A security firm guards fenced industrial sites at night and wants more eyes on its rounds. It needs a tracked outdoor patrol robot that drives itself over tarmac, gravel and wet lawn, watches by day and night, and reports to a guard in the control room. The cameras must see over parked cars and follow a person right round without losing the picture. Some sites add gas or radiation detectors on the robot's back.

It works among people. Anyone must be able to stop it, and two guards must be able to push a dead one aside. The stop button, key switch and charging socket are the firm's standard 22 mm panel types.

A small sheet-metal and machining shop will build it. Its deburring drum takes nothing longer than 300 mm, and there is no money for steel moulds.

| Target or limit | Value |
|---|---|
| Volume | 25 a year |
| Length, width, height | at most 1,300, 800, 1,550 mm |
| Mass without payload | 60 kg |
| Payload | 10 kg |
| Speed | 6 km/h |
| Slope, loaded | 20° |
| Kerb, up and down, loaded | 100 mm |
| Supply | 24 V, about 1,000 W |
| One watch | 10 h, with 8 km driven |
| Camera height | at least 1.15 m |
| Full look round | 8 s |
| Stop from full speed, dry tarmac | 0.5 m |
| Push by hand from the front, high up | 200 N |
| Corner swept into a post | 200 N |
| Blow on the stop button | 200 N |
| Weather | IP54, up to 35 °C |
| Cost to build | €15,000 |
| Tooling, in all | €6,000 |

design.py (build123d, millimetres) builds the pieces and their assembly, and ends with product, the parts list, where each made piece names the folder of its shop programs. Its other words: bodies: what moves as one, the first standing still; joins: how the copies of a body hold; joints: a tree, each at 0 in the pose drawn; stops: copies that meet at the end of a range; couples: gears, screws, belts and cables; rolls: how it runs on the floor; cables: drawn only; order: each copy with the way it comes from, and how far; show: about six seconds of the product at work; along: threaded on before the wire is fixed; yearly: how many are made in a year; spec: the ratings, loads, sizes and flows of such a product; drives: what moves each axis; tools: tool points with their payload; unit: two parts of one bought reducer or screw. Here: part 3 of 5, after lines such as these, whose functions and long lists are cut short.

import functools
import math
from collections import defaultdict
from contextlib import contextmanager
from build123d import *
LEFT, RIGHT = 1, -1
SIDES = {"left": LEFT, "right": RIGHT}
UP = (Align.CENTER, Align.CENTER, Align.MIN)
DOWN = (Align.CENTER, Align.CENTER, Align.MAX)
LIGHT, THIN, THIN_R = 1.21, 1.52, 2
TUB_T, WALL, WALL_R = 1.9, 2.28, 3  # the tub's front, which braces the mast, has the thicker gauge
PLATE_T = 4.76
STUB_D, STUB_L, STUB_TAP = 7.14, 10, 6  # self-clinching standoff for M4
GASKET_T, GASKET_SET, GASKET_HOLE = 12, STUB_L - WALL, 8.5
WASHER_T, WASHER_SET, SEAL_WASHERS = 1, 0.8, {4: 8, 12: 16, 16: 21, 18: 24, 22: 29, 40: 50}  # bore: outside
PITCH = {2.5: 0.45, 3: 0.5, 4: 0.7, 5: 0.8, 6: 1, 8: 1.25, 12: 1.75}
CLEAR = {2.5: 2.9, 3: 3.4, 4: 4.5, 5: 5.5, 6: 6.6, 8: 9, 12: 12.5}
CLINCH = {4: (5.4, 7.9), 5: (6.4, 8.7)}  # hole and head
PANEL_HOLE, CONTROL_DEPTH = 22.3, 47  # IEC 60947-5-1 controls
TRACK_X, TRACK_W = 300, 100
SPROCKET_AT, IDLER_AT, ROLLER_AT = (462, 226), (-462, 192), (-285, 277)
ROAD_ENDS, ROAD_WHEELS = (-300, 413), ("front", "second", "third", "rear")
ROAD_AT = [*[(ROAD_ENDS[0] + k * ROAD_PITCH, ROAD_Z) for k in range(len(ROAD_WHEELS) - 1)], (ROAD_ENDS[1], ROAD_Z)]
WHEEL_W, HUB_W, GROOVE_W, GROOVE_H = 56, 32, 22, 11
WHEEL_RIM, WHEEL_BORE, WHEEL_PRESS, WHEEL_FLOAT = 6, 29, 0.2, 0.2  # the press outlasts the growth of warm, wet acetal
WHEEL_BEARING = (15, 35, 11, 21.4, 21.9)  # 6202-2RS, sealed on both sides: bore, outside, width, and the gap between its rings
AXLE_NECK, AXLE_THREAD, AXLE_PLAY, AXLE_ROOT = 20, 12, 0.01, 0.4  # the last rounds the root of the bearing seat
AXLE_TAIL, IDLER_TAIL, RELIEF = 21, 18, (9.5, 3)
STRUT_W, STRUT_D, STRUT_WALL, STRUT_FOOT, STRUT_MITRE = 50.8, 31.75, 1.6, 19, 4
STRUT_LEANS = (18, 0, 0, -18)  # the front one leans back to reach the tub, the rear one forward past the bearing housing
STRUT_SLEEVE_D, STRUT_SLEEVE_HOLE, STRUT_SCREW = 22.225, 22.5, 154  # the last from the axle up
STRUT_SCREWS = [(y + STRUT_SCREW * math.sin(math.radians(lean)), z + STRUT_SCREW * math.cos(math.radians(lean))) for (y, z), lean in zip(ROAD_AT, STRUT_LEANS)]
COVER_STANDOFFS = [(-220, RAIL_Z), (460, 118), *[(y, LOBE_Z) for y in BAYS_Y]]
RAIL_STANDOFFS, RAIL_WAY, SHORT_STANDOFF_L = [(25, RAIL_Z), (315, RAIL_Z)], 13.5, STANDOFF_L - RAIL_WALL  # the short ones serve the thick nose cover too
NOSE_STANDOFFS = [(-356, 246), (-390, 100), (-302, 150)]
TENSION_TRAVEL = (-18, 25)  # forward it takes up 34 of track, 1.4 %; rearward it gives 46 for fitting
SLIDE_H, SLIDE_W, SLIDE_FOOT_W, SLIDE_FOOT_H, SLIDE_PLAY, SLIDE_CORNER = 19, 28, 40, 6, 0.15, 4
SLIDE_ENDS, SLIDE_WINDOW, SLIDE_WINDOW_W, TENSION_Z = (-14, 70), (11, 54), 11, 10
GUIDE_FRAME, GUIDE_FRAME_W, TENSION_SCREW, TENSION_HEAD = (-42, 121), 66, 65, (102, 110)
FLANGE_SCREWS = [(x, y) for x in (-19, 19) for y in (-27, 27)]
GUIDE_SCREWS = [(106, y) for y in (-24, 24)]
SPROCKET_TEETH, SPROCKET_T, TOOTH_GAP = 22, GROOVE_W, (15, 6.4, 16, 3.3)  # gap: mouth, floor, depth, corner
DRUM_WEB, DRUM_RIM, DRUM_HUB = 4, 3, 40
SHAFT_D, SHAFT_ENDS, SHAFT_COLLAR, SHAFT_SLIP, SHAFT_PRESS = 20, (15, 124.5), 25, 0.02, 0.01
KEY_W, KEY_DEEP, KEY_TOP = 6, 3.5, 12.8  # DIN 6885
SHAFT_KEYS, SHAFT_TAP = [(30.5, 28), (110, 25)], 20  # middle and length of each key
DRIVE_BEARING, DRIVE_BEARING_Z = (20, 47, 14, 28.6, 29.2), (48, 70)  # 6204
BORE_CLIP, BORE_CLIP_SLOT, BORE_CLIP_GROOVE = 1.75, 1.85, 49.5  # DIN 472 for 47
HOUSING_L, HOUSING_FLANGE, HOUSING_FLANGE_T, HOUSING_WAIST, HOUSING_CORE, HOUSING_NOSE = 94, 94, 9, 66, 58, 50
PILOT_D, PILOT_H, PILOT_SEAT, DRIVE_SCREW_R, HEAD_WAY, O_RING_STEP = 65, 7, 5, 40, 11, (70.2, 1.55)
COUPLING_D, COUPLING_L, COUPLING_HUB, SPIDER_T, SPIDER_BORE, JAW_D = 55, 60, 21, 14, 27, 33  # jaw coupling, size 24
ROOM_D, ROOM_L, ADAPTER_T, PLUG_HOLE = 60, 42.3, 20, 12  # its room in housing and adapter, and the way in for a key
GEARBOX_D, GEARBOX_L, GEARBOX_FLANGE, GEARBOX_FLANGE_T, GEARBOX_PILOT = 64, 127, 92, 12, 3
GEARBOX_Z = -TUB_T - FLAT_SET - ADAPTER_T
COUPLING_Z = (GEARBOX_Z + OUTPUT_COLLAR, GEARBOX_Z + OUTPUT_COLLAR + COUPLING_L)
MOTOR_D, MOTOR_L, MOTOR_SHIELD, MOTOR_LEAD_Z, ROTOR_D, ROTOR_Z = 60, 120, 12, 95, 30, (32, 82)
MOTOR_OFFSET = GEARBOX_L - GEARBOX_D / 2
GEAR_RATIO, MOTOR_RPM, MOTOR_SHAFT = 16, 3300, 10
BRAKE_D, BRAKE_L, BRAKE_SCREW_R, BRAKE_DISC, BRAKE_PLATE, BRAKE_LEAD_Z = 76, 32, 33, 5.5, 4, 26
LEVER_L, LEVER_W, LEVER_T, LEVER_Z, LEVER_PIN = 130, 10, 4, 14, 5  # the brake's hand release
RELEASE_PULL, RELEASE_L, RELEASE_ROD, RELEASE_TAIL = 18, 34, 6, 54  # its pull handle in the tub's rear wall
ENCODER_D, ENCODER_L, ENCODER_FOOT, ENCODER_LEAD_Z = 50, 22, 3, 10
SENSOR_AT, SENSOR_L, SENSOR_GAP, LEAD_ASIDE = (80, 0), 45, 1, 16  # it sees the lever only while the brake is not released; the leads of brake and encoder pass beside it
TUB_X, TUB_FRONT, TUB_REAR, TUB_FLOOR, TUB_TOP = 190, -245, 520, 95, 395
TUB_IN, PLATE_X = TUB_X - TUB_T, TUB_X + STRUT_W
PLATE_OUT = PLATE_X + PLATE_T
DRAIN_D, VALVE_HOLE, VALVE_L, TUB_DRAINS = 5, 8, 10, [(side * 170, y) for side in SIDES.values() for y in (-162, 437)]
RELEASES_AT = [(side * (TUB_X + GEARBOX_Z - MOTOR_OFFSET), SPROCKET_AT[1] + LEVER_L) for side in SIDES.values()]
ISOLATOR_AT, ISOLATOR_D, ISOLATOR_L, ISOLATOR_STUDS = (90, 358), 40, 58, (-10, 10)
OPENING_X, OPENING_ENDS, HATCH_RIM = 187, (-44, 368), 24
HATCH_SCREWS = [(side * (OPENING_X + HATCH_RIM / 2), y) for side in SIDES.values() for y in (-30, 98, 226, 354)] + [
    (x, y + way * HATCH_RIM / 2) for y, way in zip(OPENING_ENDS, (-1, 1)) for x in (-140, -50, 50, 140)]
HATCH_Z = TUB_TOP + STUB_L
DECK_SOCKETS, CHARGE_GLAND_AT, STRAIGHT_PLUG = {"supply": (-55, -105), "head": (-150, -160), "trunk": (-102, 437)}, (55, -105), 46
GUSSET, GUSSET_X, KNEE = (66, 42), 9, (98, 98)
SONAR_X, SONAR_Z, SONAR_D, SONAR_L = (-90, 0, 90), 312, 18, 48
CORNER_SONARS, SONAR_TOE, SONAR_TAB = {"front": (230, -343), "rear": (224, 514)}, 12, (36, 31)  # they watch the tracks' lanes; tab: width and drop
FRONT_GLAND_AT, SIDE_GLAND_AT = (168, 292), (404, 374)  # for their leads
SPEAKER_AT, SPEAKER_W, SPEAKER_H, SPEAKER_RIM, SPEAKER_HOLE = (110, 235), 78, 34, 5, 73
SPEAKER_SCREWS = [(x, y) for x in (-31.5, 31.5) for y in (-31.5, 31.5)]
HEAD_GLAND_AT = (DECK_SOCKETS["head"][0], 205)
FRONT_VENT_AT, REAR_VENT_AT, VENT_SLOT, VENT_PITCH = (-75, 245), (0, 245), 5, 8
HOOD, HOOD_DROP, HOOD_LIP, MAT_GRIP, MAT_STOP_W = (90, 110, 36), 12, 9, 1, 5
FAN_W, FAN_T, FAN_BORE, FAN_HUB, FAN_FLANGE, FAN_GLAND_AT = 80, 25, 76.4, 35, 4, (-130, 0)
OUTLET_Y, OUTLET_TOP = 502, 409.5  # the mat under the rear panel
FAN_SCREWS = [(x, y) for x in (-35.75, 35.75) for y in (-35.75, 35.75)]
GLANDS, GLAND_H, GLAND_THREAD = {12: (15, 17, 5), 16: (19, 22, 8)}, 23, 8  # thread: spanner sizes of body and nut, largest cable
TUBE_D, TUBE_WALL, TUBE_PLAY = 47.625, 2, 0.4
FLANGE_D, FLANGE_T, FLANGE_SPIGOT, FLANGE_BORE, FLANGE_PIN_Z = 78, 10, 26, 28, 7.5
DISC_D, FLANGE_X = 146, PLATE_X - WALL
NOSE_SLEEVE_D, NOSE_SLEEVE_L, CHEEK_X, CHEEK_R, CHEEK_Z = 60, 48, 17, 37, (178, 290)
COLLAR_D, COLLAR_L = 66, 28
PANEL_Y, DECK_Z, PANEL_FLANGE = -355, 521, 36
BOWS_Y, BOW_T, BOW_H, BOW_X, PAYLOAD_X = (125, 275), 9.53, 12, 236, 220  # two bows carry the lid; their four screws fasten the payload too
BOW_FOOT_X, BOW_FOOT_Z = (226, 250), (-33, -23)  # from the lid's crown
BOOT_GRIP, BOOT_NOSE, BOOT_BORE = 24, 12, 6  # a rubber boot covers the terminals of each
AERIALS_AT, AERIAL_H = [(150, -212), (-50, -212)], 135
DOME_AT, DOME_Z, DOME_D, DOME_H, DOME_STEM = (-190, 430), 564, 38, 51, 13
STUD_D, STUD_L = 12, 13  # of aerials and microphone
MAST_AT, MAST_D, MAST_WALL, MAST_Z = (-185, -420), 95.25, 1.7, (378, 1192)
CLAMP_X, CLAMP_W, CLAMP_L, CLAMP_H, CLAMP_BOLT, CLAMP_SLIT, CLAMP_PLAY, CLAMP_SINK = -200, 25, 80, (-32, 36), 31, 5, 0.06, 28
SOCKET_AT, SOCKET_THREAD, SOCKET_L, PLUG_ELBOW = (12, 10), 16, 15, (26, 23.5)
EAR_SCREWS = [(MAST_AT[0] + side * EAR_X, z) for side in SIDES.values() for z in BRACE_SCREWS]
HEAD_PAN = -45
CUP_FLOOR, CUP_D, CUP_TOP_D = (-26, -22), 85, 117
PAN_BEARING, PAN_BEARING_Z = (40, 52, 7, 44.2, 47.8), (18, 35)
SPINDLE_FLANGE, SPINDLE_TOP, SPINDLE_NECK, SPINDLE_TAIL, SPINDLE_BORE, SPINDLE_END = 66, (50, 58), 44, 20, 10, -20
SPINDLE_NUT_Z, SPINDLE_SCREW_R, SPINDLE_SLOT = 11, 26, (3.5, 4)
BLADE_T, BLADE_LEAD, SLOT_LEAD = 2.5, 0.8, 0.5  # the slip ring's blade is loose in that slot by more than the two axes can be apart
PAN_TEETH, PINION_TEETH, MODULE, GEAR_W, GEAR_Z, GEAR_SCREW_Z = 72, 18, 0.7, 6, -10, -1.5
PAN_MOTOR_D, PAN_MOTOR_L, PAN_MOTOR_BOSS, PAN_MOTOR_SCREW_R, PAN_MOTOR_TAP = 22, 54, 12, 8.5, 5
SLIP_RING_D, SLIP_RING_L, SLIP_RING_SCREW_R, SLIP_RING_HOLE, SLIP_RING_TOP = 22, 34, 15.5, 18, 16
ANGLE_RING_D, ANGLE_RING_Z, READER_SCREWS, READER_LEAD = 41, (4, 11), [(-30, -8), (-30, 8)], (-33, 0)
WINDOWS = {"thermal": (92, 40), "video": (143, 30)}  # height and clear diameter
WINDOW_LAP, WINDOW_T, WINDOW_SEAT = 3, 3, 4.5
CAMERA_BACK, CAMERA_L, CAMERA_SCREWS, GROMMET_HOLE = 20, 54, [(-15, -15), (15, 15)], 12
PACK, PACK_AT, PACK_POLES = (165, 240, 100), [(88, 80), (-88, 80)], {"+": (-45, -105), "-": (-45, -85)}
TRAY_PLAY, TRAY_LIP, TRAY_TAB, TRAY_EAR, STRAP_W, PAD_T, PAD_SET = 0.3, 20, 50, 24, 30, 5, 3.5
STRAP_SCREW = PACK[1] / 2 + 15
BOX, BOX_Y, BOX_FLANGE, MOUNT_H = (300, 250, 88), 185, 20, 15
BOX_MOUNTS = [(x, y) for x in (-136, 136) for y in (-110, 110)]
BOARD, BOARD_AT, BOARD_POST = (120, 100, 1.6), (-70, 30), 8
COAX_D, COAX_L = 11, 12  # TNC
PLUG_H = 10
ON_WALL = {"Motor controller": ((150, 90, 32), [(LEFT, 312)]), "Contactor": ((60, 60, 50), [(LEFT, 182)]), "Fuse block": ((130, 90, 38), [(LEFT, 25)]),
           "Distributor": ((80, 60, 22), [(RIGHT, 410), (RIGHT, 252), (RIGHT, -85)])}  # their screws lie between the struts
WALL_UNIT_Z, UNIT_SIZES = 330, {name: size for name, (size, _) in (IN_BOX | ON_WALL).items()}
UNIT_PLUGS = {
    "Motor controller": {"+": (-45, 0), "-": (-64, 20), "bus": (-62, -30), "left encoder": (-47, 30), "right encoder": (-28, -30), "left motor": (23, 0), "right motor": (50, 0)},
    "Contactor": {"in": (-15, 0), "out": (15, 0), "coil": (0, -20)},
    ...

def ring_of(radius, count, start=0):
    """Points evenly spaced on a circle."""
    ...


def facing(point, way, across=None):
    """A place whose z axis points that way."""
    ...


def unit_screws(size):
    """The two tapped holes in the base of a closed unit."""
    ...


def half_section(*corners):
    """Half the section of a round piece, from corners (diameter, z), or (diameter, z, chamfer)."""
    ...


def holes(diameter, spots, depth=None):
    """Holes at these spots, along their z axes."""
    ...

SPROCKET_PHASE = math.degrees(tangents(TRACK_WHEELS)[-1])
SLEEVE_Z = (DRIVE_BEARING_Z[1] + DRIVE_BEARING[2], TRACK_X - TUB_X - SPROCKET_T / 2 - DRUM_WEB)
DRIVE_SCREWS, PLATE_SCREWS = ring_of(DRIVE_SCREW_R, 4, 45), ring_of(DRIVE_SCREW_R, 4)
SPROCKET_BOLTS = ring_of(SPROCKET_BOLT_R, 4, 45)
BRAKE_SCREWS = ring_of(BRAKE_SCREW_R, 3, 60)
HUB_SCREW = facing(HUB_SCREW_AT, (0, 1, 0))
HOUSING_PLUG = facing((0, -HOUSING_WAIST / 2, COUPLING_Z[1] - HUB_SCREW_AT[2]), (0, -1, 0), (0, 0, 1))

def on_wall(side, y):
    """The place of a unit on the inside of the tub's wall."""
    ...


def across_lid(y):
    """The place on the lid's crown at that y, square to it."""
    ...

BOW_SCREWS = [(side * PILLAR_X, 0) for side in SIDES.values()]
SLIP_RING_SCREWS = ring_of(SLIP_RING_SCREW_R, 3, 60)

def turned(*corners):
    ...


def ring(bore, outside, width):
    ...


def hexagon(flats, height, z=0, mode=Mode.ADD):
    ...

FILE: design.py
def make_brake_body():
    with BuildPart() as body:
        revolve(half_section((19, BRAKE_DISC + BRAKE_PLATE + 0.15), (BRAKE_D, BRAKE_DISC + BRAKE_PLATE + 0.15), (BRAKE_D, BRAKE_L, 0.8), (19, BRAKE_L)), Axis.Z)
        with Locations(*BRAKE_SCREWS):
            Cylinder(3.5, BRAKE_L - 1, align=UP)
        holes(4.3, BRAKE_SCREWS)
        holes(LEVER_PIN + 0.1, [facing((0, way * BRAKE_D / 2, LEVER_Z), (0, way, 0)) for way in (-1, 1)], 6)
    return body.part


def make_brake_lever():
    """A yoke on two pins; swung toward the motor, it lifts the brake's plate against the springs."""
    inner = BRAKE_D / 2 + 2
    with BuildPart() as lever:  # the two links to the plate lie inside the brake
        with BuildSketch(Plane.XY.offset(LEVER_Z)):
            Circle(inner + 6)
            Rectangle(LEVER_L + 6, LEVER_W, align=(Align.MIN, Align.CENTER))
            Circle(inner, mode=Mode.SUBTRACT)
        extrude(amount=LEVER_T / 2, both=True)
        split(bisect_by=Plane.YZ.offset(-6))
        with Locations(*[facing((0, way * (BRAKE_D / 2 - 5.9), LEVER_Z), (0, way, 0)) for way in (-1, 1)]):
            Cylinder(LEVER_PIN / 2, 12, align=UP)
        holes(2, [(LEVER_L, 0, LEVER_Z)])
    return lever.part


def make_release_sleeve():
    """The collar of the handle's rod runs from end to end of its chamber."""
    bore, back = RELEASE_ROD + 0.1, 4 - RELEASE_L
    return turned((bore, -RELEASE_L), (STUD_D - 1.5, -RELEASE_L, 0.5), (STUD_D - 1.5, -STUD_L), (STUD_D, -STUD_L, 0.6), (STUD_D, 0), (18, 0), (18, 4, 1), (bore, 4),
                  (bore, back + 4 + RELEASE_PULL), (8.2, back + 4 + RELEASE_PULL), (8.2, back), (bore, back))


def make_release_handle():
    """Unlocked with the robot's key and pulled, it frees a brake; the key locks it at both ends."""
    back = 4 - RELEASE_L
    with BuildPart() as handle:  # the inside of its lock is not drawn
        revolve(half_section((0, -RELEASE_TAIL), (RELEASE_ROD, -RELEASE_TAIL, 0.5), (RELEASE_ROD, back), (8, back), (8, back + 4), (RELEASE_ROD, back + 4), (RELEASE_ROD, 24), (0, 24)), Axis.Z)
        with BuildSketch(Plane.XY.offset(24)):
            SlotOverall(48, 12)
        extrude(amount=10)
        with Locations((0, 0, 34)):
            Cylinder(8, 20, align=DOWN)
            Box(2, 8, 16, align=DOWN, mode=Mode.SUBTRACT)
    return handle.part


def make_release_sensor():
    """Its face is at z = 0."""
    return turned((0, 0), (STUD_D, 0, 0.5), (STUD_D, SENSOR_L - 7, 0.5), (10, SENSOR_L - 7), (10, SENSOR_L, 1), (0, SENSOR_L))


def make_brake_plate():
    with BuildPart() as plate:
        revolve(half_section((19, BRAKE_DISC), (BRAKE_D - 1, BRAKE_DISC), (BRAKE_D - 1, BRAKE_DISC + BRAKE_PLATE), (19, BRAKE_DISC + BRAKE_PLATE)), Axis.Z)
        holes(7.4, BRAKE_SCREWS)
    return plate.part


def make_brake_disc():
    with BuildPart() as disc:
        revolve(half_section((MOTOR_SHAFT, 0), (57, 0), (57, BRAKE_DISC), (18, BRAKE_DISC), (18, 14), (MOTOR_SHAFT, 14)), Axis.Z)
        Box(MOTOR_SHAFT / 2 + 1.4, 3, 40, align=(Align.MIN, Align.CENTER, Align.CENTER), mode=Mode.SUBTRACT)
    return disc.part


def make_encoder():
    top = ENCODER_FOOT + ENCODER_L
    with BuildPart() as encoder:
        revolve(half_section((12, 0), (BRAKE_D, 0), (BRAKE_D, ENCODER_FOOT), (ENCODER_D, ENCODER_FOOT), (ENCODER_D, top, 1.5), (0, top), (0, top - 3), (40, top - 3), (40, ENCODER_FOOT), (12, ENCODER_FOOT)), Axis.Z)
        holes(4.3, BRAKE_SCREWS)
    return encoder.part


def make_code_wheel():
    """Its hub is pushed onto the motor's tail."""
    return turned((MOTOR_SHAFT - 0.06, 4), (38, 4), (38, 5), (14, 5), (14, 14), (MOTOR_SHAFT - 0.06, 14))


# ---------------------------------------------------------------- bought: pan drive and head

def make_pan_motor():
    with BuildPart() as motor:
        revolve(half_section((0, -PAN_MOTOR_L), (PAN_MOTOR_D, -PAN_MOTOR_L, 1), (PAN_MOTOR_D, 0, 0.3), (PAN_MOTOR_BOSS - 0.1, 0), (PAN_MOTOR_BOSS - 0.1, 2), (4.06, 2), (4.06, -10), (0, -10)), Axis.Z)
        holes(2.5, ring_of(PAN_MOTOR_SCREW_R, 4, 45), PAN_MOTOR_TAP)
    return motor.part


def make_pan_motor_shaft():
    with BuildPart() as shaft:
        revolve(half_section((0, -9.9), (4, -9.9), (4, 20, 0.3), (0, 20)), Axis.Z)
        with Locations((1.5, 0, 8)):
            Box(2, 4, 20, align=(Align.MIN, Align.CENTER, Align.MIN), mode=Mode.SUBTRACT)
    return shaft.part


def gear_outline(teeth, start=0):
    """Involute teeth of 20 degrees, thinned by 0.04; the first stands at that angle."""
    pitch, angle = teeth * MODULE / 2, math.radians(20)
    base, root, tip = pitch * math.cos(angle), pitch - 1.25 * MODULE, pitch + MODULE

    def flank(tooth, side, radius):
        roll = math.acos(min(1, base / radius))
        half = (math.pi * MODULE / 2 - 0.04) / (2 * pitch) + math.tan(angle) - angle - math.tan(roll) + roll
        turn = math.radians(start + 360 * tooth / teeth) + side * half
        return radius * math.cos(turn), radius * math.sin(turn)

    flanks = [Edge.make_three_point_arc(*[flank(k, side, radius) for radius in (root, pitch, tip)]) for k in range(teeth) for side in (-1, 1)]
    lands = [Edge.make_line(*ends) for k in range(teeth) for ends in ((flank(k, -1, tip), flank(k, 1, tip)), (flank(k, 1, root), flank(k + 1, -1, root)))]
    return Face(Wire(flanks + lands))


def make_pan_pinion():
    with BuildPart() as pinion:
        extrude(gear_outline(PINION_TEETH), GEAR_W / 2 + 0.5, both=True)
        with BuildSketch():
            Circle(4.03 / 2)
            with Locations((1.52, 0)):
                Rectangle(1, 4, align=(Align.MIN, Align.CENTER), mode=Mode.SUBTRACT)  # the flat of its bore
        extrude(amount=GEAR_W, both=True, mode=Mode.SUBTRACT)
    return pinion.part


def make_pan_gear():
    with BuildPart() as gear:
        extrude(gear_outline(PAN_TEETH, 180 / PAN_TEETH), GEAR_W / 2, both=True)
        Cylinder(16, ANGLE_RING_Z[0] - GEAR_Z, align=UP)
        Hole(SPINDLE_TAIL / 2)
        holes(4, [facing((0, 16, GEAR_SCREW_Z - GEAR_Z), (0, 1, 0))], 8)
    return gear.part


def make_slip_ring():
    with BuildPart() as stator:
        revolve(half_section((0, -SLIP_RING_L), (SLIP_RING_D, -SLIP_RING_L, 1), (SLIP_RING_D, -2.4), (38, -2.4), (38, 0), (8.1, 0), (8.1, -20), (0, -20)), Axis.Z)
        holes(CLEAR[3], SLIP_RING_SCREWS)
    return stator.part


def make_slip_ring_rotor():
    with BuildPart() as rotor:
        revolve(half_section((0, -19.9), (8, -19.9), (8, SLIP_RING_TOP, 0.5), (0, SLIP_RING_TOP)), Axis.Z)
        with Locations((0, 0, SPINDLE_END - CUP_FLOOR[0])):
            Box(SLIP_RING_HOLE - 2, BLADE_T, SPINDLE_SLOT[1] - 0.6, align=UP)
        chamfer(rotor.edges().filter_by(Axis.X).group_by(Axis.Z)[-1], BLADE_LEAD)
    return rotor.part


def make_angle_reader():
    low, top = ANGLE_RING_Z[0], PAN_BEARING_Z[0]
    with BuildPart() as reader:
        with Locations((-26, 0, low)):
            Box(11, 24, top - low, align=(Align.MAX, Align.CENTER, Align.MIN))
            Box(25.5 - ANGLE_RING_D / 2, 8, 6, align=(Align.MIN, Align.CENTER, Align.MIN))
        holes(CLEAR[3], READER_SCREWS)
    return reader.part


def make_angle_ring():
    return ring(SPINDLE_TAIL + 0.02, ANGLE_RING_D, ANGLE_RING_Z[1] - ANGLE_RING_Z[0])


def make_ring_nut():
    height = PAN_BEARING_Z[0] - SPINDLE_NUT_Z
    with BuildPart() as nut:
        revolve(half_section((PAN_BEARING[0], 0), (50, 0, 0.5), (50, height - 1), (46, height - 1), (46, height), (PAN_BEARING[0], height)), Axis.Z)
        with PolarLocations(25, 4):
            Box(4, 5, 3 * height, mode=Mode.SUBTRACT)
    return nut.part


def make_v_ring():
    bore = SPINDLE_NECK - 1.5  # stretched onto the neck
    return turned((bore, 2.5), (SPINDLE_NECK + 10, 0), (SPINDLE_NECK + 12, 0), (SPINDLE_NECK + 3, 3.5), (SPINDLE_NECK + 10, 3.5), (SPINDLE_NECK + 10, 8), (bore, 8))


def make_grommet():
    """A flange above the sheet, and a tapered lip that snaps out below it."""
    return turned((8, 2, 0.4), (16, 2, 0.8), (16, 0), (GROMMET_HOLE, 0), (GROMMET_HOLE, -WALL), (GROMMET_HOLE + 1.4, -WALL), (GROMMET_HOLE - 1, -WALL - 2), (8, -WALL - 2, 0.4))


def make_camera(width, lens):
    with BuildPart() as camera:
        with BuildSketch():
            RectangleRounded(width, width, 3)
        extrude(amount=30)
        Cylinder(lens / 2, CAMERA_L, align=UP)
        holes(3, [Pos(at) * Rot(180, 0, 0) for at in CAMERA_SCREWS], 6)
    return camera.part


def make_window(name):
    diameter = WINDOWS[name][1] + 2 * WINDOW_LAP
    return turned((0, -WINDOW_T), (diameter, -WINDOW_T, 0.3), (diameter, 0, 0.3), (0, 0))


# ---------------------------------------------------------------- bought: electrics

def make_battery_pack():
    with BuildPart() as pack:
        with BuildSketch():
            RectangleRounded(*PACK[:2], 8)
        extrude(amount=PACK[2])
        chamfer(pack.edges().group_by(Axis.Z)[0], 2.5)
        with Locations(*[(*at, PACK[2]) for at in PACK_POLES.values()]):
            Cylinder(7, PLUG_H, align=UP)
    return pack.part


def make_unit(name):
    """A closed case with its keyed plugs on top."""
    size = UNIT_SIZES[name]
    with BuildPart() as unit:
        with BuildSketch():
            RectangleRounded(*size[:2], 4)
        extrude(amount=size[2])
        with Locations(*[(*at, size[2]) for at in UNIT_PLUGS[name].values()]):
            Cylinder(6.5, PLUG_H, align=UP)
        holes(4, [Pos(at) * Rot(180, 0, 0) for at in unit_screws(size)], 10)
    return unit.part


def make_gland(thread):
    flats, _, cable = GLANDS[thread]
    with BuildPart() as gland:
        revolve(half_section((0, -GLAND_THREAD), (thread, -GLAND_THREAD, 0.6), (thread, 0), (flats - 1, 0), (flats - 1, GLAND_H, 3), (0, GLAND_H)), Axis.Z)
        hexagon(flats, 5)
        hexagon(flats, 8, 9)
        Hole(cable / 2 + 0.1)
    return gland.part


def make_panel_nut(thread, flats, height):
    with BuildPart() as nut:
        hexagon(flats, height)
        Hole(thread / 2)
    return nut.part

def make_sonar():
    return turned((0, 4 - SONAR_L), (12, 4 - SONAR_L), (12, 14 - SONAR_L), (SONAR_D, 14 - SONAR_L, 0.5), (SONAR_D, 0), (23, 0), (23, 4, 1), (15, 4), (15, 3), (0, 3))


def make_loudspeaker():
    """Its grille faces -z, its basket goes through the wall."""
    with BuildPart() as speaker:
        with BuildSketch():
            RectangleRounded(SPEAKER_W, SPEAKER_W, 8)
        extrude(amount=SPEAKER_RIM)
        revolve(half_section((0, SPEAKER_RIM), (SPEAKER_HOLE - 1, SPEAKER_RIM), (50, 20), (50, SPEAKER_H, 1), (0, SPEAKER_H)), Axis.Z)
        with Locations((0, 0, 2)):
            Cone(34, 12, 13, align=UP, mode=Mode.SUBTRACT)
        with BuildSketch():
            for row, length in zip(range(-3, 4), (32, 50, 58, 62, 58, 50, 32)):
                with Locations((0, 8 * row)):
                    SlotOverall(length, 4)
        extrude(amount=2, mode=Mode.SUBTRACT)
        holes(CLEAR[4], SPEAKER_SCREWS)
    return speaker.part


def make_isolator():
    """A sealed rotary switch with two studs behind."""
    with BuildPart() as switch:
        revolve(half_section((0, -40), (ISOLATOR_D - 2, -40, 1), (ISOLATOR_D - 2, -14), (ISOLATOR_D, -14, 0.7), (ISOLATOR_D, 0), (50, 0), (50, 5, 1), (8.1, 5), (8.1, -10), (0, -10)), Axis.Z)
        with Locations(*[(x, 0, -ISOLATOR_L) for x in ISOLATOR_STUDS]):
            Cylinder(6, ISOLATOR_L - 40, align=UP)
    return switch.part


def make_isolator_knob():
    with BuildPart() as knob:
        add(turned((0, -9.9), (8, -9.9), (8, 5.2), (36, 5.2), (36, 12, 1), (0, 12)))
        with BuildSketch(Plane.XY.offset(12)):
            SlotOverall(36, 10)
        extrude(amount=14)
    return knob.part


def make_fan():
    """Two flanges on a duct, with a post at each corner; struts across the outlet carry the motor."""
    with BuildPart() as frame:
        with BuildSketch(Plane.XY, Plane.XY.offset(FAN_T - FAN_FLANGE)):
            RectangleRounded(FAN_W, FAN_W, 3.5)
        extrude(amount=FAN_FLANGE)
        Cylinder(FAN_W / 2 - 0.2, FAN_T, align=UP)
        with Locations(*FAN_SCREWS):
            Cylinder(4, FAN_T, align=UP)
        Hole(FAN_BORE / 2)
        Cylinder(FAN_HUB / 2, 3, align=UP)
        for turn in (0, 90):
            Box(FAN_BORE + 1, 4, 3, rotation=(0, 0, turn), align=UP)
        holes(4.3, FAN_SCREWS)
    return frame.part


def make_fan_rotor():
    with BuildPart() as rotor:
        revolve(half_section((0, 3.4), (FAN_HUB, 3.4), (FAN_HUB, FAN_T - 0.5, 1.4), (0, FAN_T - 0.5)), Axis.Z)
        with Locations((0, 0, FAN_T / 2 + 1.5)), PolarLocations(26, 7):
            Box(21, 22, 1, rotation=(50, 0, 0))
    return rotor.part


def on_stud(*corners):
    return turned((0, -STUD_L), (STUD_D, -STUD_L, 0.6), (STUD_D, 0), *corners)


def make_rod_aerial():
    return on_stud((22, 0), (22, 10, 2), (14, 12), (11, 50), (7, 60), (6, AERIAL_H, 1.5), (0, AERIAL_H))


def make_microphone():
    return on_stud((20, 0), (20, 14, 3), (0, 14))


def make_dome_stem():
    return on_stud((30, 0), (30, 4, 1), (22, 6), (22, DOME_STEM), (0, DOME_STEM))


def make_dome():
    with BuildPart() as dome:
        with Locations((0, 0, DOME_STEM)):
            Cylinder(DOME_D / 2, DOME_H - DOME_STEM, align=UP)
        fillet(dome.edges().sort_by(Axis.Z)[-1], DOME_D / 2 - 2)
    return dome.part


def control(*corners):
    """A 22 mm panel control, with its terminals behind the thread."""
    return turned((0, -CONTROL_DEPTH), (20, -CONTROL_DEPTH, 1), (20, -15), (22, -15, 0.7), (22, 0), (29.5, 0), *corners)


def make_stop_button():
    return control((29.5, 11, 1), (18, 11), (18, 20), (0, 20))


def make_stop_button_head():
    return turned((0, 20), (34, 20), (40, 27), (40, 34), (28, 39), (0, 39))


def make_key_switch():
    with BuildPart() as switch:
        add(control((29.5, 9, 1.5), (19, 9), (19, 12, 0.5), (0, 12)))
        with Locations((0, 0, 12)):
            Box(2, 9, 16, mode=Mode.SUBTRACT)
    return switch.part


def make_charge_socket():
    return control((29.5, 3), (26, 3), (26, 14, 2), (0, 14))


def make_terminal_boot():
    """Stretched over a control's back; its nose grips the cable."""
    bore, rim, back, nose = 18.7, BOOT_GRIP - CONTROL_DEPTH, -CONTROL_DEPTH, -CONTROL_DEPTH - BOOT_NOSE
    return turned((bore, rim, 0.5), (23, rim), (23, back - 1), (BOOT_BORE + 3, nose + 3), (BOOT_BORE + 3, nose), (BOOT_BORE, nose), (BOOT_BORE, nose + 4), (bore, back))


def make_socket():
    with BuildPart() as socket:
        Cylinder(SOCKET_THREAD / 2, SOCKET_L, align=DOWN)
        hexagon(20, 4)
        with Locations((0, 0, 4)):
            Hole(6, 9)
    return socket.part


def make_mast_plug():
    """Angled; the cable leaves toward +x."""
    with BuildPart() as plug:
        revolve(half_section((0, -4), (12, -4, 0.5), (12, 4), (16, 4), (16, PLUG_ELBOW[1] + 8, 2), (0, PLUG_ELBOW[1] + 8)), Axis.Z)
        with Locations(facing((0, 0, PLUG_ELBOW[1]), (1, 0, 0))):
            Cylinder(6, PLUG_ELBOW[0], align=UP)
    return plug.part


def make_straight_plug():
    return turned((0, -4), (12, -4, 0.5), (12, 4), (15, 4), (15, 32), (11, 36), (10, STRAIGHT_PLUG), (0, STRAIGHT_PLUG))


def make_socket_cap():
    """Closes the detector's socket while no detector is fitted."""
    return turned((0, -4), (12, -4, 0.5), (12, 4), (16, 4), (16, 12, 1), (0, 12))


def make_coax_socket():
    return on_stud((17, 0), (17, 3), (COAX_D, 3), (COAX_D, COAX_L, 0.5), (0, COAX_L))


def make_coax_plug():
    return turned((COAX_D, 5), (15, 5, 0.5), (15, 20), (10, 24), (7, STRAIGHT_PLUG), (0, STRAIGHT_PLUG), (0, COAX_L), (COAX_D, COAX_L))


def make_mount_plate():
    return turned((0, -1.5), (MOUNT_H, -1.5), (MOUNT_H, 0), (4, 0), (4, 10, 0.4), (0, 10))


def make_mount_rubber():
    return turned((0, 1.5), (MOUNT_H, 1.5), (MOUNT_H, MOUNT_H - 1.5), (0, MOUNT_H - 1.5))


def make_board_standoff():
    return make_panel_nut(3, 5.5, BOARD_POST)


# ---------------------------------------------------------------- bought: screws and nuts

CAP_HEAD = {2.5: (4.5, 2), 3: (5.5, 2.5), 4: (7, 3), 5: (8.5, 4), 6: (10, 5), 8: (13, 6)}  # ISO 4762: head and key
BUTTON_HEAD = {3: (5.7, 2), 4: (7.6, 2.5), 5: (9.5, 3), 6: (10.5, 4)}  # ISO 7380
LOCK_NUT = {4: (7, 3.2, 5), 5: (8, 4.7, 6.2), 6: (10, 5.2, 7), 12: (18, 10.8, 14.4)}  # ISO 10511: flats, hexagon, height


def socket_screw(size, length, key, *head):
    top = head[-1][1]
    with BuildPart() as screw:
        revolve(half_section((0, -length), (size, -length, 0.1 * size), *head, (0, top)), Axis.Z)
        hexagon(key, 0.45 * size, top - 0.45 * size, Mode.SUBTRACT)
    return screw.part


def make_cap_screw(size, length):
    head, key = CAP_HEAD[size]
    return socket_screw(size, length, key, (size, 0), (head, 0), (head, size, 0.1 * size))


def make_button_screw(size, length):
    head, key = BUTTON_HEAD[size]
    return socket_screw(size, length, key, (size, 0), (head, 0), (head, 0.1 * size), (0.8 * head, 0.36 * size), (0.5 * head, 0.55 * size))


def make_set_screw(size, length):
    return socket_screw(size, length, size / 2, (size, 0))


def make_lock_nut(size):
    flats, hexagon_h, height = LOCK_NUT[size]
    with BuildPart() as nut:
        hexagon(flats, hexagon_h)
        revolve(half_section((0, 0), (0.94 * flats, 0), (0.94 * flats, height, 0.1 * size), (0, height)), Axis.Z)
        Hole(size / 2)
    return nut.part


def make_clinch_nut(size):
    hole, head = CLINCH[size]
    return turned((size, -0.9), (hole, -0.9), (hole, 0), (head, 0), (head, 2), (size, 2))


def make_clinch_standoff():
    """Closed at its head, which is flush with the sheet's back at z = 0."""
    return turned((0, 0), (STUB_D, 0), (STUB_D, STUB_L, 0.2), (4, STUB_L), (4, STUB_L - STUB_TAP), (0, STUB_L - STUB_TAP))  # the sunk hexagon is left out


def make_insert(size, length):
    return turned((size, -length), (size + 1, -length), (size + 1, 0), (size, 0))


def make_washer(bore, outside, thickness):
    return ring(bore, outside, thickness)


# ---------------------------------------------------------------- places, joins and order of assembly

PLACES, BODIES, JOINS, JOINTS, BENCHES, HARDWARE, PORTS = defaultdict(list), defaultdict(list, frame=[]), [], [], [[]], {}, {}
FLIP, ABOVE, BELOW, FRONT, REAR = Rot(180, 0, 0), (0, 0, 1), (0, 0, -1), (0, -1, 0), (0, 1, 0)
STANDARDS = {"Cap screw": "ISO4762", "Button screw": "ISO7380", "Set screw": "ISO4026", "Lock nut": "ISO10511", "Insert": "INSERT"}


def listed(vector):
    return [round(value, 4) + 0 for value in vector]


def axis_of(place, way=1):
    return place.z_axis.direction * way


def copy_of(piece, place, body=None):
    PLACES[piece].append(place)
    name = f"{piece}-{len(PLACES[piece])}"
    if body:
        BODIES[body].append(name)
    return name


def put(names, way, travel, then=()):
    """One step: the way it comes from, and any further moves from there outward."""
    route = {"path": [listed(move) for move in (Vector(way) * travel, *then)]} if then else {"from": listed(way), "travel": travel}
    BENCHES[-1].append({"put": list(names)} | (route if BENCHES[-1] else {}))
    return names


def by_hatch(place):
    """The moves from that place in the tub to the middle of the deck's opening, and out."""
    return [Vector(0, sum(OPENING_ENDS) / 2, WALL_UNIT_Z) - place.position, (0, 0, 200)]


def off_wall(place, length):
    """The moves that take a unit of that length along the wall until it is under the opening, and out."""
    shift = min(max(place.position.Y, OPENING_ENDS[0] + length / 2 + 8), OPENING_ENDS[1] - length / 2 - 8) - place.position.Y
    return [(0, shift, 0)] * bool(shift) + [(0, 0, 200)]


def fit(piece, *places, way=1, travel=30, body=None, then=()):
    """Copies of a piece, each brought in along its own z axis (way 1 or -1), or all from one way; then: the way on out."""
    names, steps = [copy_of(piece, place, body) for place in places], defaultdict(list)
    for name, place in zip(names, places):
        steps[tuple(listed(axis_of(place, way) if way in (1, -1) else way))].append(name)
    for heading, group in steps.items():
        put(group, heading, travel, then)
    return names


def fit_unit(way, travel, *parts, then=()):
    """The parts (piece, place, body) of one bought unit, in one step."""
    return put([copy_of(*part) for part in parts], way, travel, then)


def fasten(kind, size, length, places, body=None, then=()):
    thread = f"M{size}x{length}" if length else f"M{size}"
    HARDWARE[f"{kind} {thread}"] = f"{STANDARDS[kind]} {thread}"
    return fit(f"{kind} {thread}", *places, travel=(length or 2 * size) + 4, body=body, then=then)


def join(names, other, how):
    JOINS.extend([name, other, how] for name in names)


def clinch(sheet, places, size=4):
    join(fit("Clinch nut" if size == 4 else f"Clinch nut M{size}", *places, travel=8), sheet, "press")


def standoffs(sheet, face, thickness, spots):
    """Blind standoffs, pressed in from behind that face."""
    join(fit("Clinch standoff", *at_z(face, -thickness, spots), way=-1, travel=STUB_L + 4), sheet, "press")  # the head sinks in and locks the sheet into its groove


def joint(name, place, on="frame", kind="hinge", **more):
    JOINTS.append({"name": name, "type": kind, "on": on, "moves": name, "at": listed(place.position), "axis": listed(axis_of(place))} | more)


@contextmanager
def aside(name, way, travel, then=()):
    """What is built on a bench of its own, and then put on as one."""
    BENCHES.append([])
    yield
    steps = BENCHES.pop()
    BENCHES[-1].append({"group": name, "steps": steps})
    put(["@" + name], way, travel, then)


def at_z(place, z, spots=None):
    """That place moved along its z axis, or these spots on that level."""
    return place * Pos(0, 0, z) if spots is None else [place * Pos(*spot, z) for spot in spots]


def behind(place, z, spots=((0, 0),)):
    """These spots on that level, facing the other way."""
    return [spot * FLIP for spot in at_z(place, z, spots)]


def outward(side, x, at=(0, 0)):
    """A place on the left or right whose z axis points outward; x runs rearward."""
    return facing((side * x, *at), (side, 0, 0), REAR)


def upright(side, x, thickness, at=(0, 0)):
    """The place of a flat piece that stands the same way round on both sides."""
    return outward(LEFT, x if side == LEFT else -x - thickness, at)


def seal(size, places, travel=20):
    """Rubber washers at these places; gives the places on top of them."""
    fit(f"Seal washer M{size}", *places, travel=travel)
    return [at_z(place, WASHER_SET) for place in places]


def through_panel(piece, nut, place, thickness, travel=25, sealed=None, then=()):
    """A fitting that goes in from outside, with its nut behind; gives the fitting's place."""
    seat, = seal(sealed, [place]) if sealed else [place]
    fit(piece, seat, travel=travel)
    fit(nut, *behind(place, -thickness), travel=travel, then=then)
    return seat


def gland(name, thread, place, thickness, then=()):
    PORTS[name] = through_panel(f"Gland M{thread}", f"Gland nut M{thread}", place, thickness, 12, thread, then)


def connector(name, kind, place, thickness, then=()):
    """A sealed socket in a wall; gives its seat for the plug."""
    nut, thread, length = ("Stud nut", STUD_D, STUD_L) if kind == "Coax" else ("Gland nut M16", SOCKET_THREAD, SOCKET_L)
    seat = through_panel(f"{kind} socket", nut, place, thickness, 20, thread, then)
    PORTS[f"{name} socket"], PORTS[f"{name} plug"] = at_z(seat, -length) * FLIP, at_z(seat, STRAIGHT_PLUG)
    return seat


def closed_unit(kind, name, place, thickness, length, in_tub=False):
    screws = behind(place, -thickness, unit_screws(UNIT_SIZES[kind]))
    fit(kind, place, travel=20, then=off_wall(place, UNIT_SIZES[kind][0]) if in_tub else ())
    fasten("Button screw", 4, length, seal(4, screws) if in_tub else screws)
    PORTS.update({(name, plug): place * Pos(*at, UNIT_SIZES[kind][2] + PLUG_H) for plug, at in UNIT_PLUGS[kind].items()})


def bearing(kind, place, way, travel, inner, outer):
    """Both rings, each on its own body."""
    return fit_unit(axis_of(place, way), travel, (f"{kind} inner ring", place, inner), (f"{kind} outer ring", place, outer))


TRAYS = [Pos(*at, TUB_FLOOR + TUB_T) for at in PACK_AT]
STRAP_SCREWS = [(0, end * STRAP_SCREW) for end in (-1, 1)]
STRAP_Z = THIN + PACK[2] + PAD_SET
MAST_CLAMP = outward(LEFT, CLAMP_X - CLAMP_W / 2, IDLER_AT)
PAN = Pos(*MAST_AT, MAST_Z[1]) * Rot(0, 0, HEAD_PAN)
BOX_PLACE, TUB_DECK = Pos(0, BOX_Y, HATCH_Z + THIN + MOUNT_H), Pos(0, 0, TUB_TOP + TUB_T)
SPEAKER = facing((SPEAKER_AT[0], TUB_FRONT, SPEAKER_AT[1]), FRONT, (1, 0, 0))
HOODS = [facing((x, y + way * HOOD[2], z - HOOD_DROP), (0, -way, 0), (way, 0, 0)) for (x, z), y, way in ((FRONT_VENT_AT, TUB_FRONT, -1), (REAR_VENT_AT, TUB_REAR, 1))]
MATS = [hood * facing((0, THIN - HOOD[1] / 2, (THIN + HOOD[2]) / 2), (0, 1, 0), (1, 0, 0)) for hood in HOODS]
END_T = {"front": WALL, "rear": TUB_T}
SONAR_TABS = {(end, name): Pos(side * x, y, TUB_TOP - END_T[end] - SONAR_TAB[1]) * Rot(0, 0, -way * side * SONAR_TOE) * facing((0, 0, 0), (0, way, 0), (-way, 0, 0))
              for (end, (x, y)), way in zip(CORNER_SONARS.items(), (-1, 1)) for name, side in SIDES.items()}


def weld_strut(name, side, at, lean):
    place = Pos(side * (TUB_X + STRUT_W / 2), *at) * Rot(-lean, 0, 0) * Rot(0, 0, 90 - 90 * side)
    with aside(name, (side, 0, 0), 70):
        tube, = fit(f"End strut {'A' if side * lean > 0 else 'B'}" if lean else "Wheel strut", place)
        join(fit("Strut sleeve", outward(side, TUB_X, at), travel=60), tube, "weld")
        join(fit("Strut boss", place * facing((STRUT_W / 2, 0, STRUT_SCREW), (1, 0, 0)), travel=20), tube, "weld")
    join([tube], "Tub-1", "weld")


def weld_tub():
    """All seams run round, and fill the reliefs at the corners."""
    tub, = fit("Tub", Location())
    lip, ends = (PANEL_Y + THIN + WALL, TUB_TOP), []
    for piece, hood, mat in zip(("Tub front", "Tub rear"), HOODS, MATS):
        with aside(piece.lower(), ABOVE, 360):
            ends += fit(piece, Location())
            if piece == "Tub front":
                clinch(ends[0], behind(SPEAKER, -WALL, SPEAKER_SCREWS))
                clinch(ends[0], [facing((x, lip[0], z), REAR) for x, z in EAR_SCREWS], 5)
            with aside(f"{piece.lower()} hood", axis_of(hood, -1), 30):
                shell, = fit("Vent hood", hood)
                join(fit("Mat stop", at_z(mat, GASKET_T), way=axis_of(hood)), shell, "weld")
            join([shell], ends[-1], "weld")
    join(ends, tub, "weld")
    for (end, _), tab in SONAR_TABS.items():
        join(fit("Sonar tab", tab, way=BELOW, travel=40), ends[0] if end == "front" else tub, "weld")
    for name, side in SIDES.items():
        for which, at, lean in zip(ROAD_WHEELS, ROAD_AT, STRUT_LEANS):
            weld_strut(f"{name} {which} strut", side, at, lean)
    join(fit("Mast gusset", *[outward(LEFT, MAST_AT[0] + side * GUSSET_X - WALL / 2, lip) for side in SIDES.values()], way=ABOVE, travel=60), ends[0], "weld")
    join(fit("Mast knee", outward(LEFT, MAST_AT[0] - WALL / 2, (TUB_FRONT, TUB_TOP - WALL)) * Rot(0, 0, 180), way=FRONT, travel=120), ends[0], "weld")
    with aside("nose", FRONT, 40):
        sleeve, = fit("Nose sleeve", outward(LEFT, 0, IDLER_AT))
        for side in SIDES.values():
            cheek = fit("Nose cheek", upright(side, CHEEK_X, WALL, IDLER_AT), way=(side, 0, 0), travel=15)
            join(cheek, sleeve, "weld")
            join(cheek, "Tub front-1", "weld")
    for k, place in enumerate(TRAYS):
        with aside(f"tray {k + 1}", ABOVE, 360):
            tray, = fit("Battery tray", place)
            clinch(tray, behind(place, STRAP_Z - THIN, STRAP_SCREWS))
        join([tray], tub, "weld")
    with aside("deck", ABOVE, 70):
        deck, = fit("Tub deck", at_z(TUB_DECK, -TUB_T))
        standoffs(deck, TUB_DECK, TUB_T, HATCH_SCREWS)
    join([tub, *ends], deck, "weld")
    for k, top in enumerate([top for y in BOWS_Y for top in at_z(across_lid(y), BOW_FOOT_Z[0], BOW_SCREWS)]):
        with aside(f"pillar {k + 1}", ABOVE, 60):
            pillar, = fit("Bow pillar", top)
            join(fit("Strut boss", top, travel=20), pillar, "weld")
        join([pillar], tub, "weld")


def fit_cross_tube():
    fit("Cross tube", outward(LEFT, 0, IDLER_AT), travel=280)
    for side in SIDES.values():
        collar, flange = outward(side, NOSE_SLEEVE_L / 2, IDLER_AT), outward(side, FLANGE_X, IDLER_AT) * FLIP
        fit("Tube collar", collar, travel=220)
        fasten("Set screw", 6, 10, [collar * facing((TUBE_D / 2 + 10, 0, COLLAR_L / 2), (1, 0, 0))])
        if side == RIGHT:
            join(fit("Mast clamp", MAST_CLAMP, way=-1, travel=60), "Cross tube-1", "clamp")
        fit("Tube flange", flange, way=-1, travel=40)
        fasten("Button screw", 6, 10, [flange * facing((TUBE_D / 2, 0, FLANGE_T + FLANGE_PIN_Z), (1, 0, 0))])


def drive_places(side):
    """Where a track drive stands."""
    place = outward(side, TUB_X, SPROCKET_AT)
    return place, place * Rot(0, 0, side * SPROCKET_PHASE)


def fit_key(shaft, which, body):
    middle, length = SHAFT_KEYS[which]
    key = fit(f"Key {KEY_W}x{KEY_W}x{length}", shaft * facing((SHAFT_D / 2 - KEY_DEEP, 0, middle), (1, 0, 0), (0, 0, 1)), travel=10, body=body)
    join(key, next(name for name in BODIES[body] if name.startswith("Drive shaft")), "press")


def fit_hub(name, place, shaft, body, travel):
    """A coupling's hub goes onto its shaft with the screw slack, and is then clamped."""
    with aside(name, axis_of(place), travel):
        join(fit("Coupling hub", place, body=body), shaft, "clamp")
        fasten("Cap screw", 6, 20, [place * HUB_SCREW], body)


def fit_bearing_housing(name, side):
    (place, turning), body, out = drive_places(side), f"{name} drive", (side, 0, 0)
    hole_down = place * Rot(0, 0, 90 - 90 * side)
    with aside(f"{name} bearing unit", out, 30):
        housing, = fit("Bearing housing", hole_down)
        with aside(f"{name} shaft", (-side, 0, 0), 135):
            shaft, = fit("Drive shaft", turning, body=body)
            for z, way in zip(DRIVE_BEARING_Z, (-1, 1)):
                join(bearing("Drive bearing", at_z(place, z), way, 60, body, None)[:1], shaft, "press")
            fit_key(turning, 0, body)
        fit("Bore circlip", at_z(place, DRIVE_BEARING_Z[0] - BORE_CLIP), way=-1, travel=55)
        join(fit("Shaft seal", *behind(place, HOUSING_L), way=-1, travel=45), housing, "press")
        fit("Seal sleeve", at_z(turning, SLEEVE_Z[0]), travel=45, body=body)
        fit_hub(f"{name} shaft hub", at_z(turning, COUPLING_Z[1]) * FLIP, shaft, body, 55)
        fit("Coupling spider", at_z(turning, (sum(COUPLING_Z) - SPIDER_T) / 2), way=-1, body=body)
        join(fit("Housing plug", hole_down * HOUSING_PLUG, travel=10), housing, "snap")
        fit("Housing O-ring", at_z(place, O_RING_STEP[1] / 2), way=-1, travel=10)
    joint(body, outward(LEFT, side * TRACK_X, SPROCKET_AT))


def fit_wheel(piece, name, side, at, on=None):
    middle = outward(side, TRACK_X, at)
    with aside(name, (side, 0, 0), 60):
        wheel_, = fit(piece, middle, body=name)
        for z, way in ((-HUB_W / 2, -1), (HUB_W / 2 - WHEEL_BEARING[2], 1)):
            join(bearing("Wheel bearing", at_z(middle, z), way, 30, on, name)[1:], wheel_, "press")
    fit("Axle circlip", at_z(middle, HUB_W / 2 + WHEEL_FLOAT), travel=20, body=on)
    joint(name, outward(LEFT, side * TRACK_X, at), on or "frame")


def fit_tensioner(name, side):
    place, slide, screw = outward(side, PLATE_OUT, IDLER_AT), f"{name} tensioner", f"{name} tension screw"
    along = place * facing((0, 0, TENSION_Z), (1, 0, 0), (0, 1, 0))
    with aside(slide, (side, 0, 0), 30):
        fit("Slide guide", place)
        with aside(f"{name} slide block", (-side, 0, 0), 30):
            fit("Slide block", place, body=slide)
            fit("Tension screw", at_z(along, TENSION_HEAD[0]), travel=40, body=screw)
        fit("Idler axle", at_z(place, SLIDE_H), travel=25, body=slide)
    fasten("Cap screw", 5, 16, behind(place, -PLATE_T, GUIDE_SCREWS))
    joint(slide, along, kind="slide", range=list(TENSION_TRAVEL))
    joint(screw, along, range=[-travel * 360 / PITCH[8] for travel in TENSION_TRAVEL[::-1]])


def fit_side_plate(name, side):
    def axles(piece, spots, grip):
        fit(piece, *[outward(side, PLATE_OUT, at) for at in spots], travel=grip + AXLE_TAIL)
        fasten("Lock nut", AXLE_THREAD, None, [outward(side, PLATE_OUT - grip, at) * FLIP for at in spots])

    fit("Nose disc", outward(side, FLANGE_X, IDLER_AT))
    with aside(f"{name} side plate", (side, 0, 0), 90):
        fit("Side plate", upright(side, PLATE_X, PLATE_T))
        for piece, spots in (("Cover standoff", COVER_STANDOFFS), ("Short standoff", RAIL_STANDOFFS + NOSE_STANDOFFS)):
            fit(piece, *[outward(side, PLATE_OUT, at) for at in spots])
            fasten("Cap screw", 5, 16, [outward(side, PLATE_X, at) * FLIP for at in spots])
        axles("Roller axle", [ROLLER_AT], PLATE_T)
        fit_wheel("Top roller", f"{name} roller", side, ROLLER_AT)
        fit_tensioner(name, side)
    fasten("Cap screw", 6, 12, at_z(outward(side, PLATE_OUT, SPROCKET_AT), 0, PLATE_SCREWS))
    axles("Stub axle", ROAD_AT, PLATE_T + STRUT_W)
    fasten("Cap screw", 5, 16, [outward(side, PLATE_OUT, at) for at in STRUT_SCREWS])
    fasten("Cap screw", 5, 35, at_z(outward(side, PLATE_OUT, IDLER_AT), SLIDE_H, FLANGE_SCREWS))
    for which, at in zip(ROAD_WHEELS, ROAD_AT):
        fit_wheel("Road wheel", f"{name} {which} wheel", side, at)
    fit_wheel("Idler", f"{name} idler", side, IDLER_AT, f"{name} tensioner")


def fit_gearmotor(name, side):
    (place, turning), drive, rotor = drive_places(side), f"{name} drive", f"{name} motor"
    motor = place * facing((-GEARBOX_D / 2, 0, GEARBOX_Z - MOTOR_OFFSET), (-1, 0, 0), (0, side, 0))
    brake, encoder = at_z(motor, MOTOR_L), at_z(motor, MOTOR_L + BRAKE_L)
    bracket, sensor = at_z(encoder, ENCODER_FOOT), brake * Pos(*SENSOR_AT, LEVER_Z + LEVER_T / 2 + SENSOR_GAP)
    with aside(f"{name} gearmotor", (-side, 0, 0), 30, [(0, 0, 60), (0, -150, 0), (0, 0, 220)]):
        unit = fit_unit(ABOVE, 30, ("Gearbox", at_z(place, GEARBOX_Z)), ("Gearbox output", at_z(turning, GEARBOX_Z), drive), ("Drive motor", motor), ("Motor rotor", motor, rotor))
        fit_unit(FRONT, 60, ("Brake body", brake), ("Brake plate", brake), ("Brake disc", brake, rotor), ("Brake lever", brake, f"{name} brake lever"))
        join(fit_unit(FRONT, 25, ("Encoder", encoder), ("Code wheel", encoder, rotor))[1:], unit[-1], "press")
        with aside(f"{name} release sensor", FRONT, 50):
            fit("Release sensor", sensor)
            fit("Stud nut", *behind(bracket, 0, [SENSOR_AT]), travel=25)
            fit("Sensor bracket", bracket)
            fit("Stud nut", *at_z(bracket, WALL, [SENSOR_AT]))
        fasten("Cap screw", 4, 45, at_z(bracket, WALL, BRAKE_SCREWS[::2]) + at_z(bracket, 0, BRAKE_SCREWS[1:2]))
        fit_hub(f"{name} gearbox hub", at_z(turning, COUPLING_Z[0]), unit[1], drive, 35)
        fit("Gearbox adapter", at_z(place, GEARBOX_Z + ADAPTER_T), travel=50)
        fit("Gearbox gasket", at_z(place, GEARBOX_Z + ADAPTER_T), travel=35)
    fasten("Cap screw", 6, 45, at_z(place, HOUSING_FLANGE_T, DRIVE_SCREWS), then=[(side * 40, 0, 0)])
    joint(rotor, motor)
    joint(f"{name} brake lever", brake * facing((0, 0, LEVER_Z), (0, 1, 0)), range=[0, round(math.degrees(RELEASE_PULL / LEVER_L), 3)])
    PORTS[f"{name} lever"], PORTS[f"{name} sensor"] = brake * Pos(LEVER_L, 0, LEVER_Z - LEVER_T / 2) * FLIP, at_z(sensor, SENSOR_L)
    for lead_, part, radius, across, z in (("motor", motor, MOTOR_D / 2 + PLUG_H, 0, MOTOR_LEAD_Z), ("brake", brake, BRAKE_D / 2, LEAD_ASIDE, BRAKE_LEAD_Z),
                                           ("encoder", encoder, ENCODER_D / 2, -LEAD_ASIDE, ENCODER_FOOT + ENCODER_LEAD_Z)):
        PORTS[f"{name} {lead_}"] = part * facing((math.sqrt(radius ** 2 - across ** 2), across, z), (1, 0, 0))


def fit_sprocket(name, side):
    turning, body = drive_places(side)[1], f"{name} drive"
    middle, web = at_z(turning, TRACK_X - TUB_X), SPROCKET_T / 2 + DRUM_WEB
    fit_key(turning, 1, body)
    with aside(f"{name} sprocket", (side, 0, 0), 60):
        fit("Sprocket", at_z(middle, -SPROCKET_T / 2), body=body)
        fit("Sprocket drum", at_z(middle, SPROCKET_T / 2), *behind(middle, -SPROCKET_T / 2), body=body)
        fasten("Cap screw", 6, 40, behind(middle, -web, SPROCKET_BOLTS), body)
        fasten("Lock nut", 6, None, at_z(middle, web, SPROCKET_BOLTS), body)
    fit("End washer", at_z(middle, web), body=body)
    fasten("Cap screw", 8, 20, [at_z(middle, web + 2)], body)


def fit_vents():
    """Air rises through the mats under both hoods, passes packs and motors, and the fan in the hatch blows it against the electronics box."""
    fit("Filter mat", *MATS, way=-1)
    join(fit("Outlet mat", facing((0, OUTLET_Y, 0), REAR, (-1, 0, 0)), way=ABOVE), "Tub deck-1", "glue")
    join(fit("Drain valve", *behind(Location(), TUB_FLOOR, TUB_DRAINS), travel=10), "Tub-1", "snap")


def fit_releases():
    for k, (name, (x, z)) in enumerate(zip(SIDES, RELEASES_AT), 1):
        hole, body = facing((x, TUB_REAR, z), REAR, (1, 0, 0)), f"{name} release"
        seat, = seal(STUD_D, [hole])
        fit_unit(REAR, RELEASE_TAIL + 6, ("Release sleeve", seat), ("Release handle", seat, body))
        fit("Stud nut", *behind(hole, -TUB_T), travel=RELEASE_TAIL + 6, then=by_hatch(hole))
        joint(body, seat, kind="slide", range=[0, RELEASE_PULL], holds_by=[f"Release handle-{k}", f"Release sleeve-{k}"])
        PORTS[body] = at_z(seat, -RELEASE_TAIL) * FLIP


def fit_sonars():
    def sonar(port, hole, thickness, **more):
        PORTS[port] = at_z(through_panel("Sonar", "Sonar nut", hole, thickness, SONAR_L, **more), 4 - SONAR_L) * FLIP

    for end, y, way in (("front", TUB_FRONT, FRONT), ("rear", TUB_REAR, REAR)):
        for k, x in enumerate(SONAR_X):
            hole = facing((x, y, SONAR_Z), way)
            sonar((f"{end} sonar", k), hole, END_T[end], sealed=SONAR_D, then=by_hatch(hole))
    for (end, name), tab in SONAR_TABS.items():
        entry = facing((SIDES[name] * FRONT_GLAND_AT[0], TUB_FRONT, FRONT_GLAND_AT[1]), FRONT) if end == "front" else outward(SIDES[name], TUB_X, SIDE_GLAND_AT)
        sonar((f"{end} sonar", name), at_z(tab, WALL), WALL)
        gland((f"{end} gland", name), 12, entry, END_T[end], by_hatch(entry) if end == "front" else [(-SIDES[name] * TUB_X, 0, 0), (0, -150, 0), (0, 0, 200)])


def fit_out_tub():
    for kind, (_, stands) in ON_WALL.items():
        for k, stand in enumerate(stands):
            closed_unit(kind, f"{kind} {k + 1}" if len(stands) > 1 else kind, on_wall(*stand), TUB_T, 10, in_tub=True)
    entry, hole = (facing((x, TUB_FRONT, z), FRONT, (1, 0, 0)) for x, z in (HEAD_GLAND_AT, ISOLATOR_AT))
    gland("tub head", 16, entry, WALL, by_hatch(entry))
    switch, = seal(ISOLATOR_D, [hole])
    fit_unit(FRONT, ISOLATOR_L + 6, ("Isolator", switch), ("Isolator knob", switch, "isolator"))
    fit("Isolator nut", *behind(hole, -WALL), travel=ISOLATOR_L + 6, then=by_hatch(hole))
    joint("isolator", switch, range=[0, 90], holds_by=["Isolator knob-1", "Isolator-1"])
    PORTS.update(zip(("isolator out", "isolator in"), behind(switch, -ISOLATOR_L, [(x, 0) for x in ISOLATOR_STUDS])))
    grille = at_z(SPEAKER, WASHER_SET + SPEAKER_RIM)
    fit("Speaker gasket", SPEAKER)
    fit("Loudspeaker", grille * FLIP, way=-1, travel=40)
    fasten("Button screw", 4, 12, at_z(grille, 0, SPEAKER_SCREWS))
    PORTS["loudspeaker"] = at_z(grille * FLIP, SPEAKER_H)
    for name, tray in zip(SIDES, TRAYS):
        between_motors = [(-tray.position.X, 0, 0), (0, 60, 0), (0, 0, 260)]
        fit("Battery pack", at_z(tray, THIN), travel=TRAY_LIP + 5, then=[(-48, 0, 0), (0, 0, 300)] if name == "left" else [(0, 0, 300)])
        with aside(f"{name} strap", ABOVE, 20, between_motors):
            strap, = fit("Battery strap", at_z(tray, STRAP_Z))
            join(fit("Battery pad", at_z(tray, STRAP_Z - PAD_T), way=-1), strap, "glue")
        fasten("Button screw", 4, 10, at_z(tray, STRAP_Z + WALL, STRAP_SCREWS), then=between_motors)
        PORTS.update({f"{name} pack {pole}": tray * Pos(*at, THIN + PACK[2] + PLUG_H) for pole, at in PACK_POLES.items()})

def close_tub():
    """The box's leads to the tub end in plugs, so that it lifts out with the hatch."""
    top, fan, entry = Pos(0, 0, HATCH_Z + THIN), Pos(0, BOX_Y, HATCH_Z) * FLIP, TUB_DECK * Pos(CHARGE_GLAND_AT)
    gland("deck charge", 16, entry, TUB_T, by_hatch(entry))
    for name, hole in zip(DECK_SOCKETS, at_z(TUB_DECK, 0, DECK_SOCKETS.values())):
        fit(f"{name.title()} plug", connector(name, "Mast" if name == "head" else name.title(), hole, TUB_T, by_hatch(hole)), travel=15)
    fit("Hatch gasket", TUB_DECK, travel=60)
    with aside("hatch", ABOVE, 70):
        hatch, = fit("Hatch", Pos(0, 0, HATCH_Z))
        join(fit("Fan dam", top * Pos(0, BOX_Y)), hatch, "glue")
        fit_unit(BELOW, 30, ("Fan", fan), ("Fan rotor", fan, "fan"))
        fasten("Button screw", 4, 35, behind(fan, -THIN, FAN_SCREWS))
        fasten("Lock nut", 4, None, at_z(fan, FAN_T, FAN_SCREWS))
        gland("hatch fan", 12, top * Pos(FAN_GLAND_AT), THIN)
        for mount in at_z(BOX_PLACE, -MOUNT_H, BOX_MOUNTS):
            fit_unit(ABOVE, 15, ("Mount rubber", mount), ("Mount plate", mount * FLIP), ("Mount plate", at_z(mount, MOUNT_H)))
        fasten("Lock nut", 4, None, seal(4, behind(BOX_PLACE, -MOUNT_H - THIN, BOX_MOUNTS)))
    fasten("Button screw", 4, 6, at_z(top, 0, HATCH_SCREWS))
    joint("fan", fan)
    PORTS["fan"] = fan * facing((-FAN_W / 2, 0, FAN_T - FAN_FLANGE / 2), (-1, 0, 0))
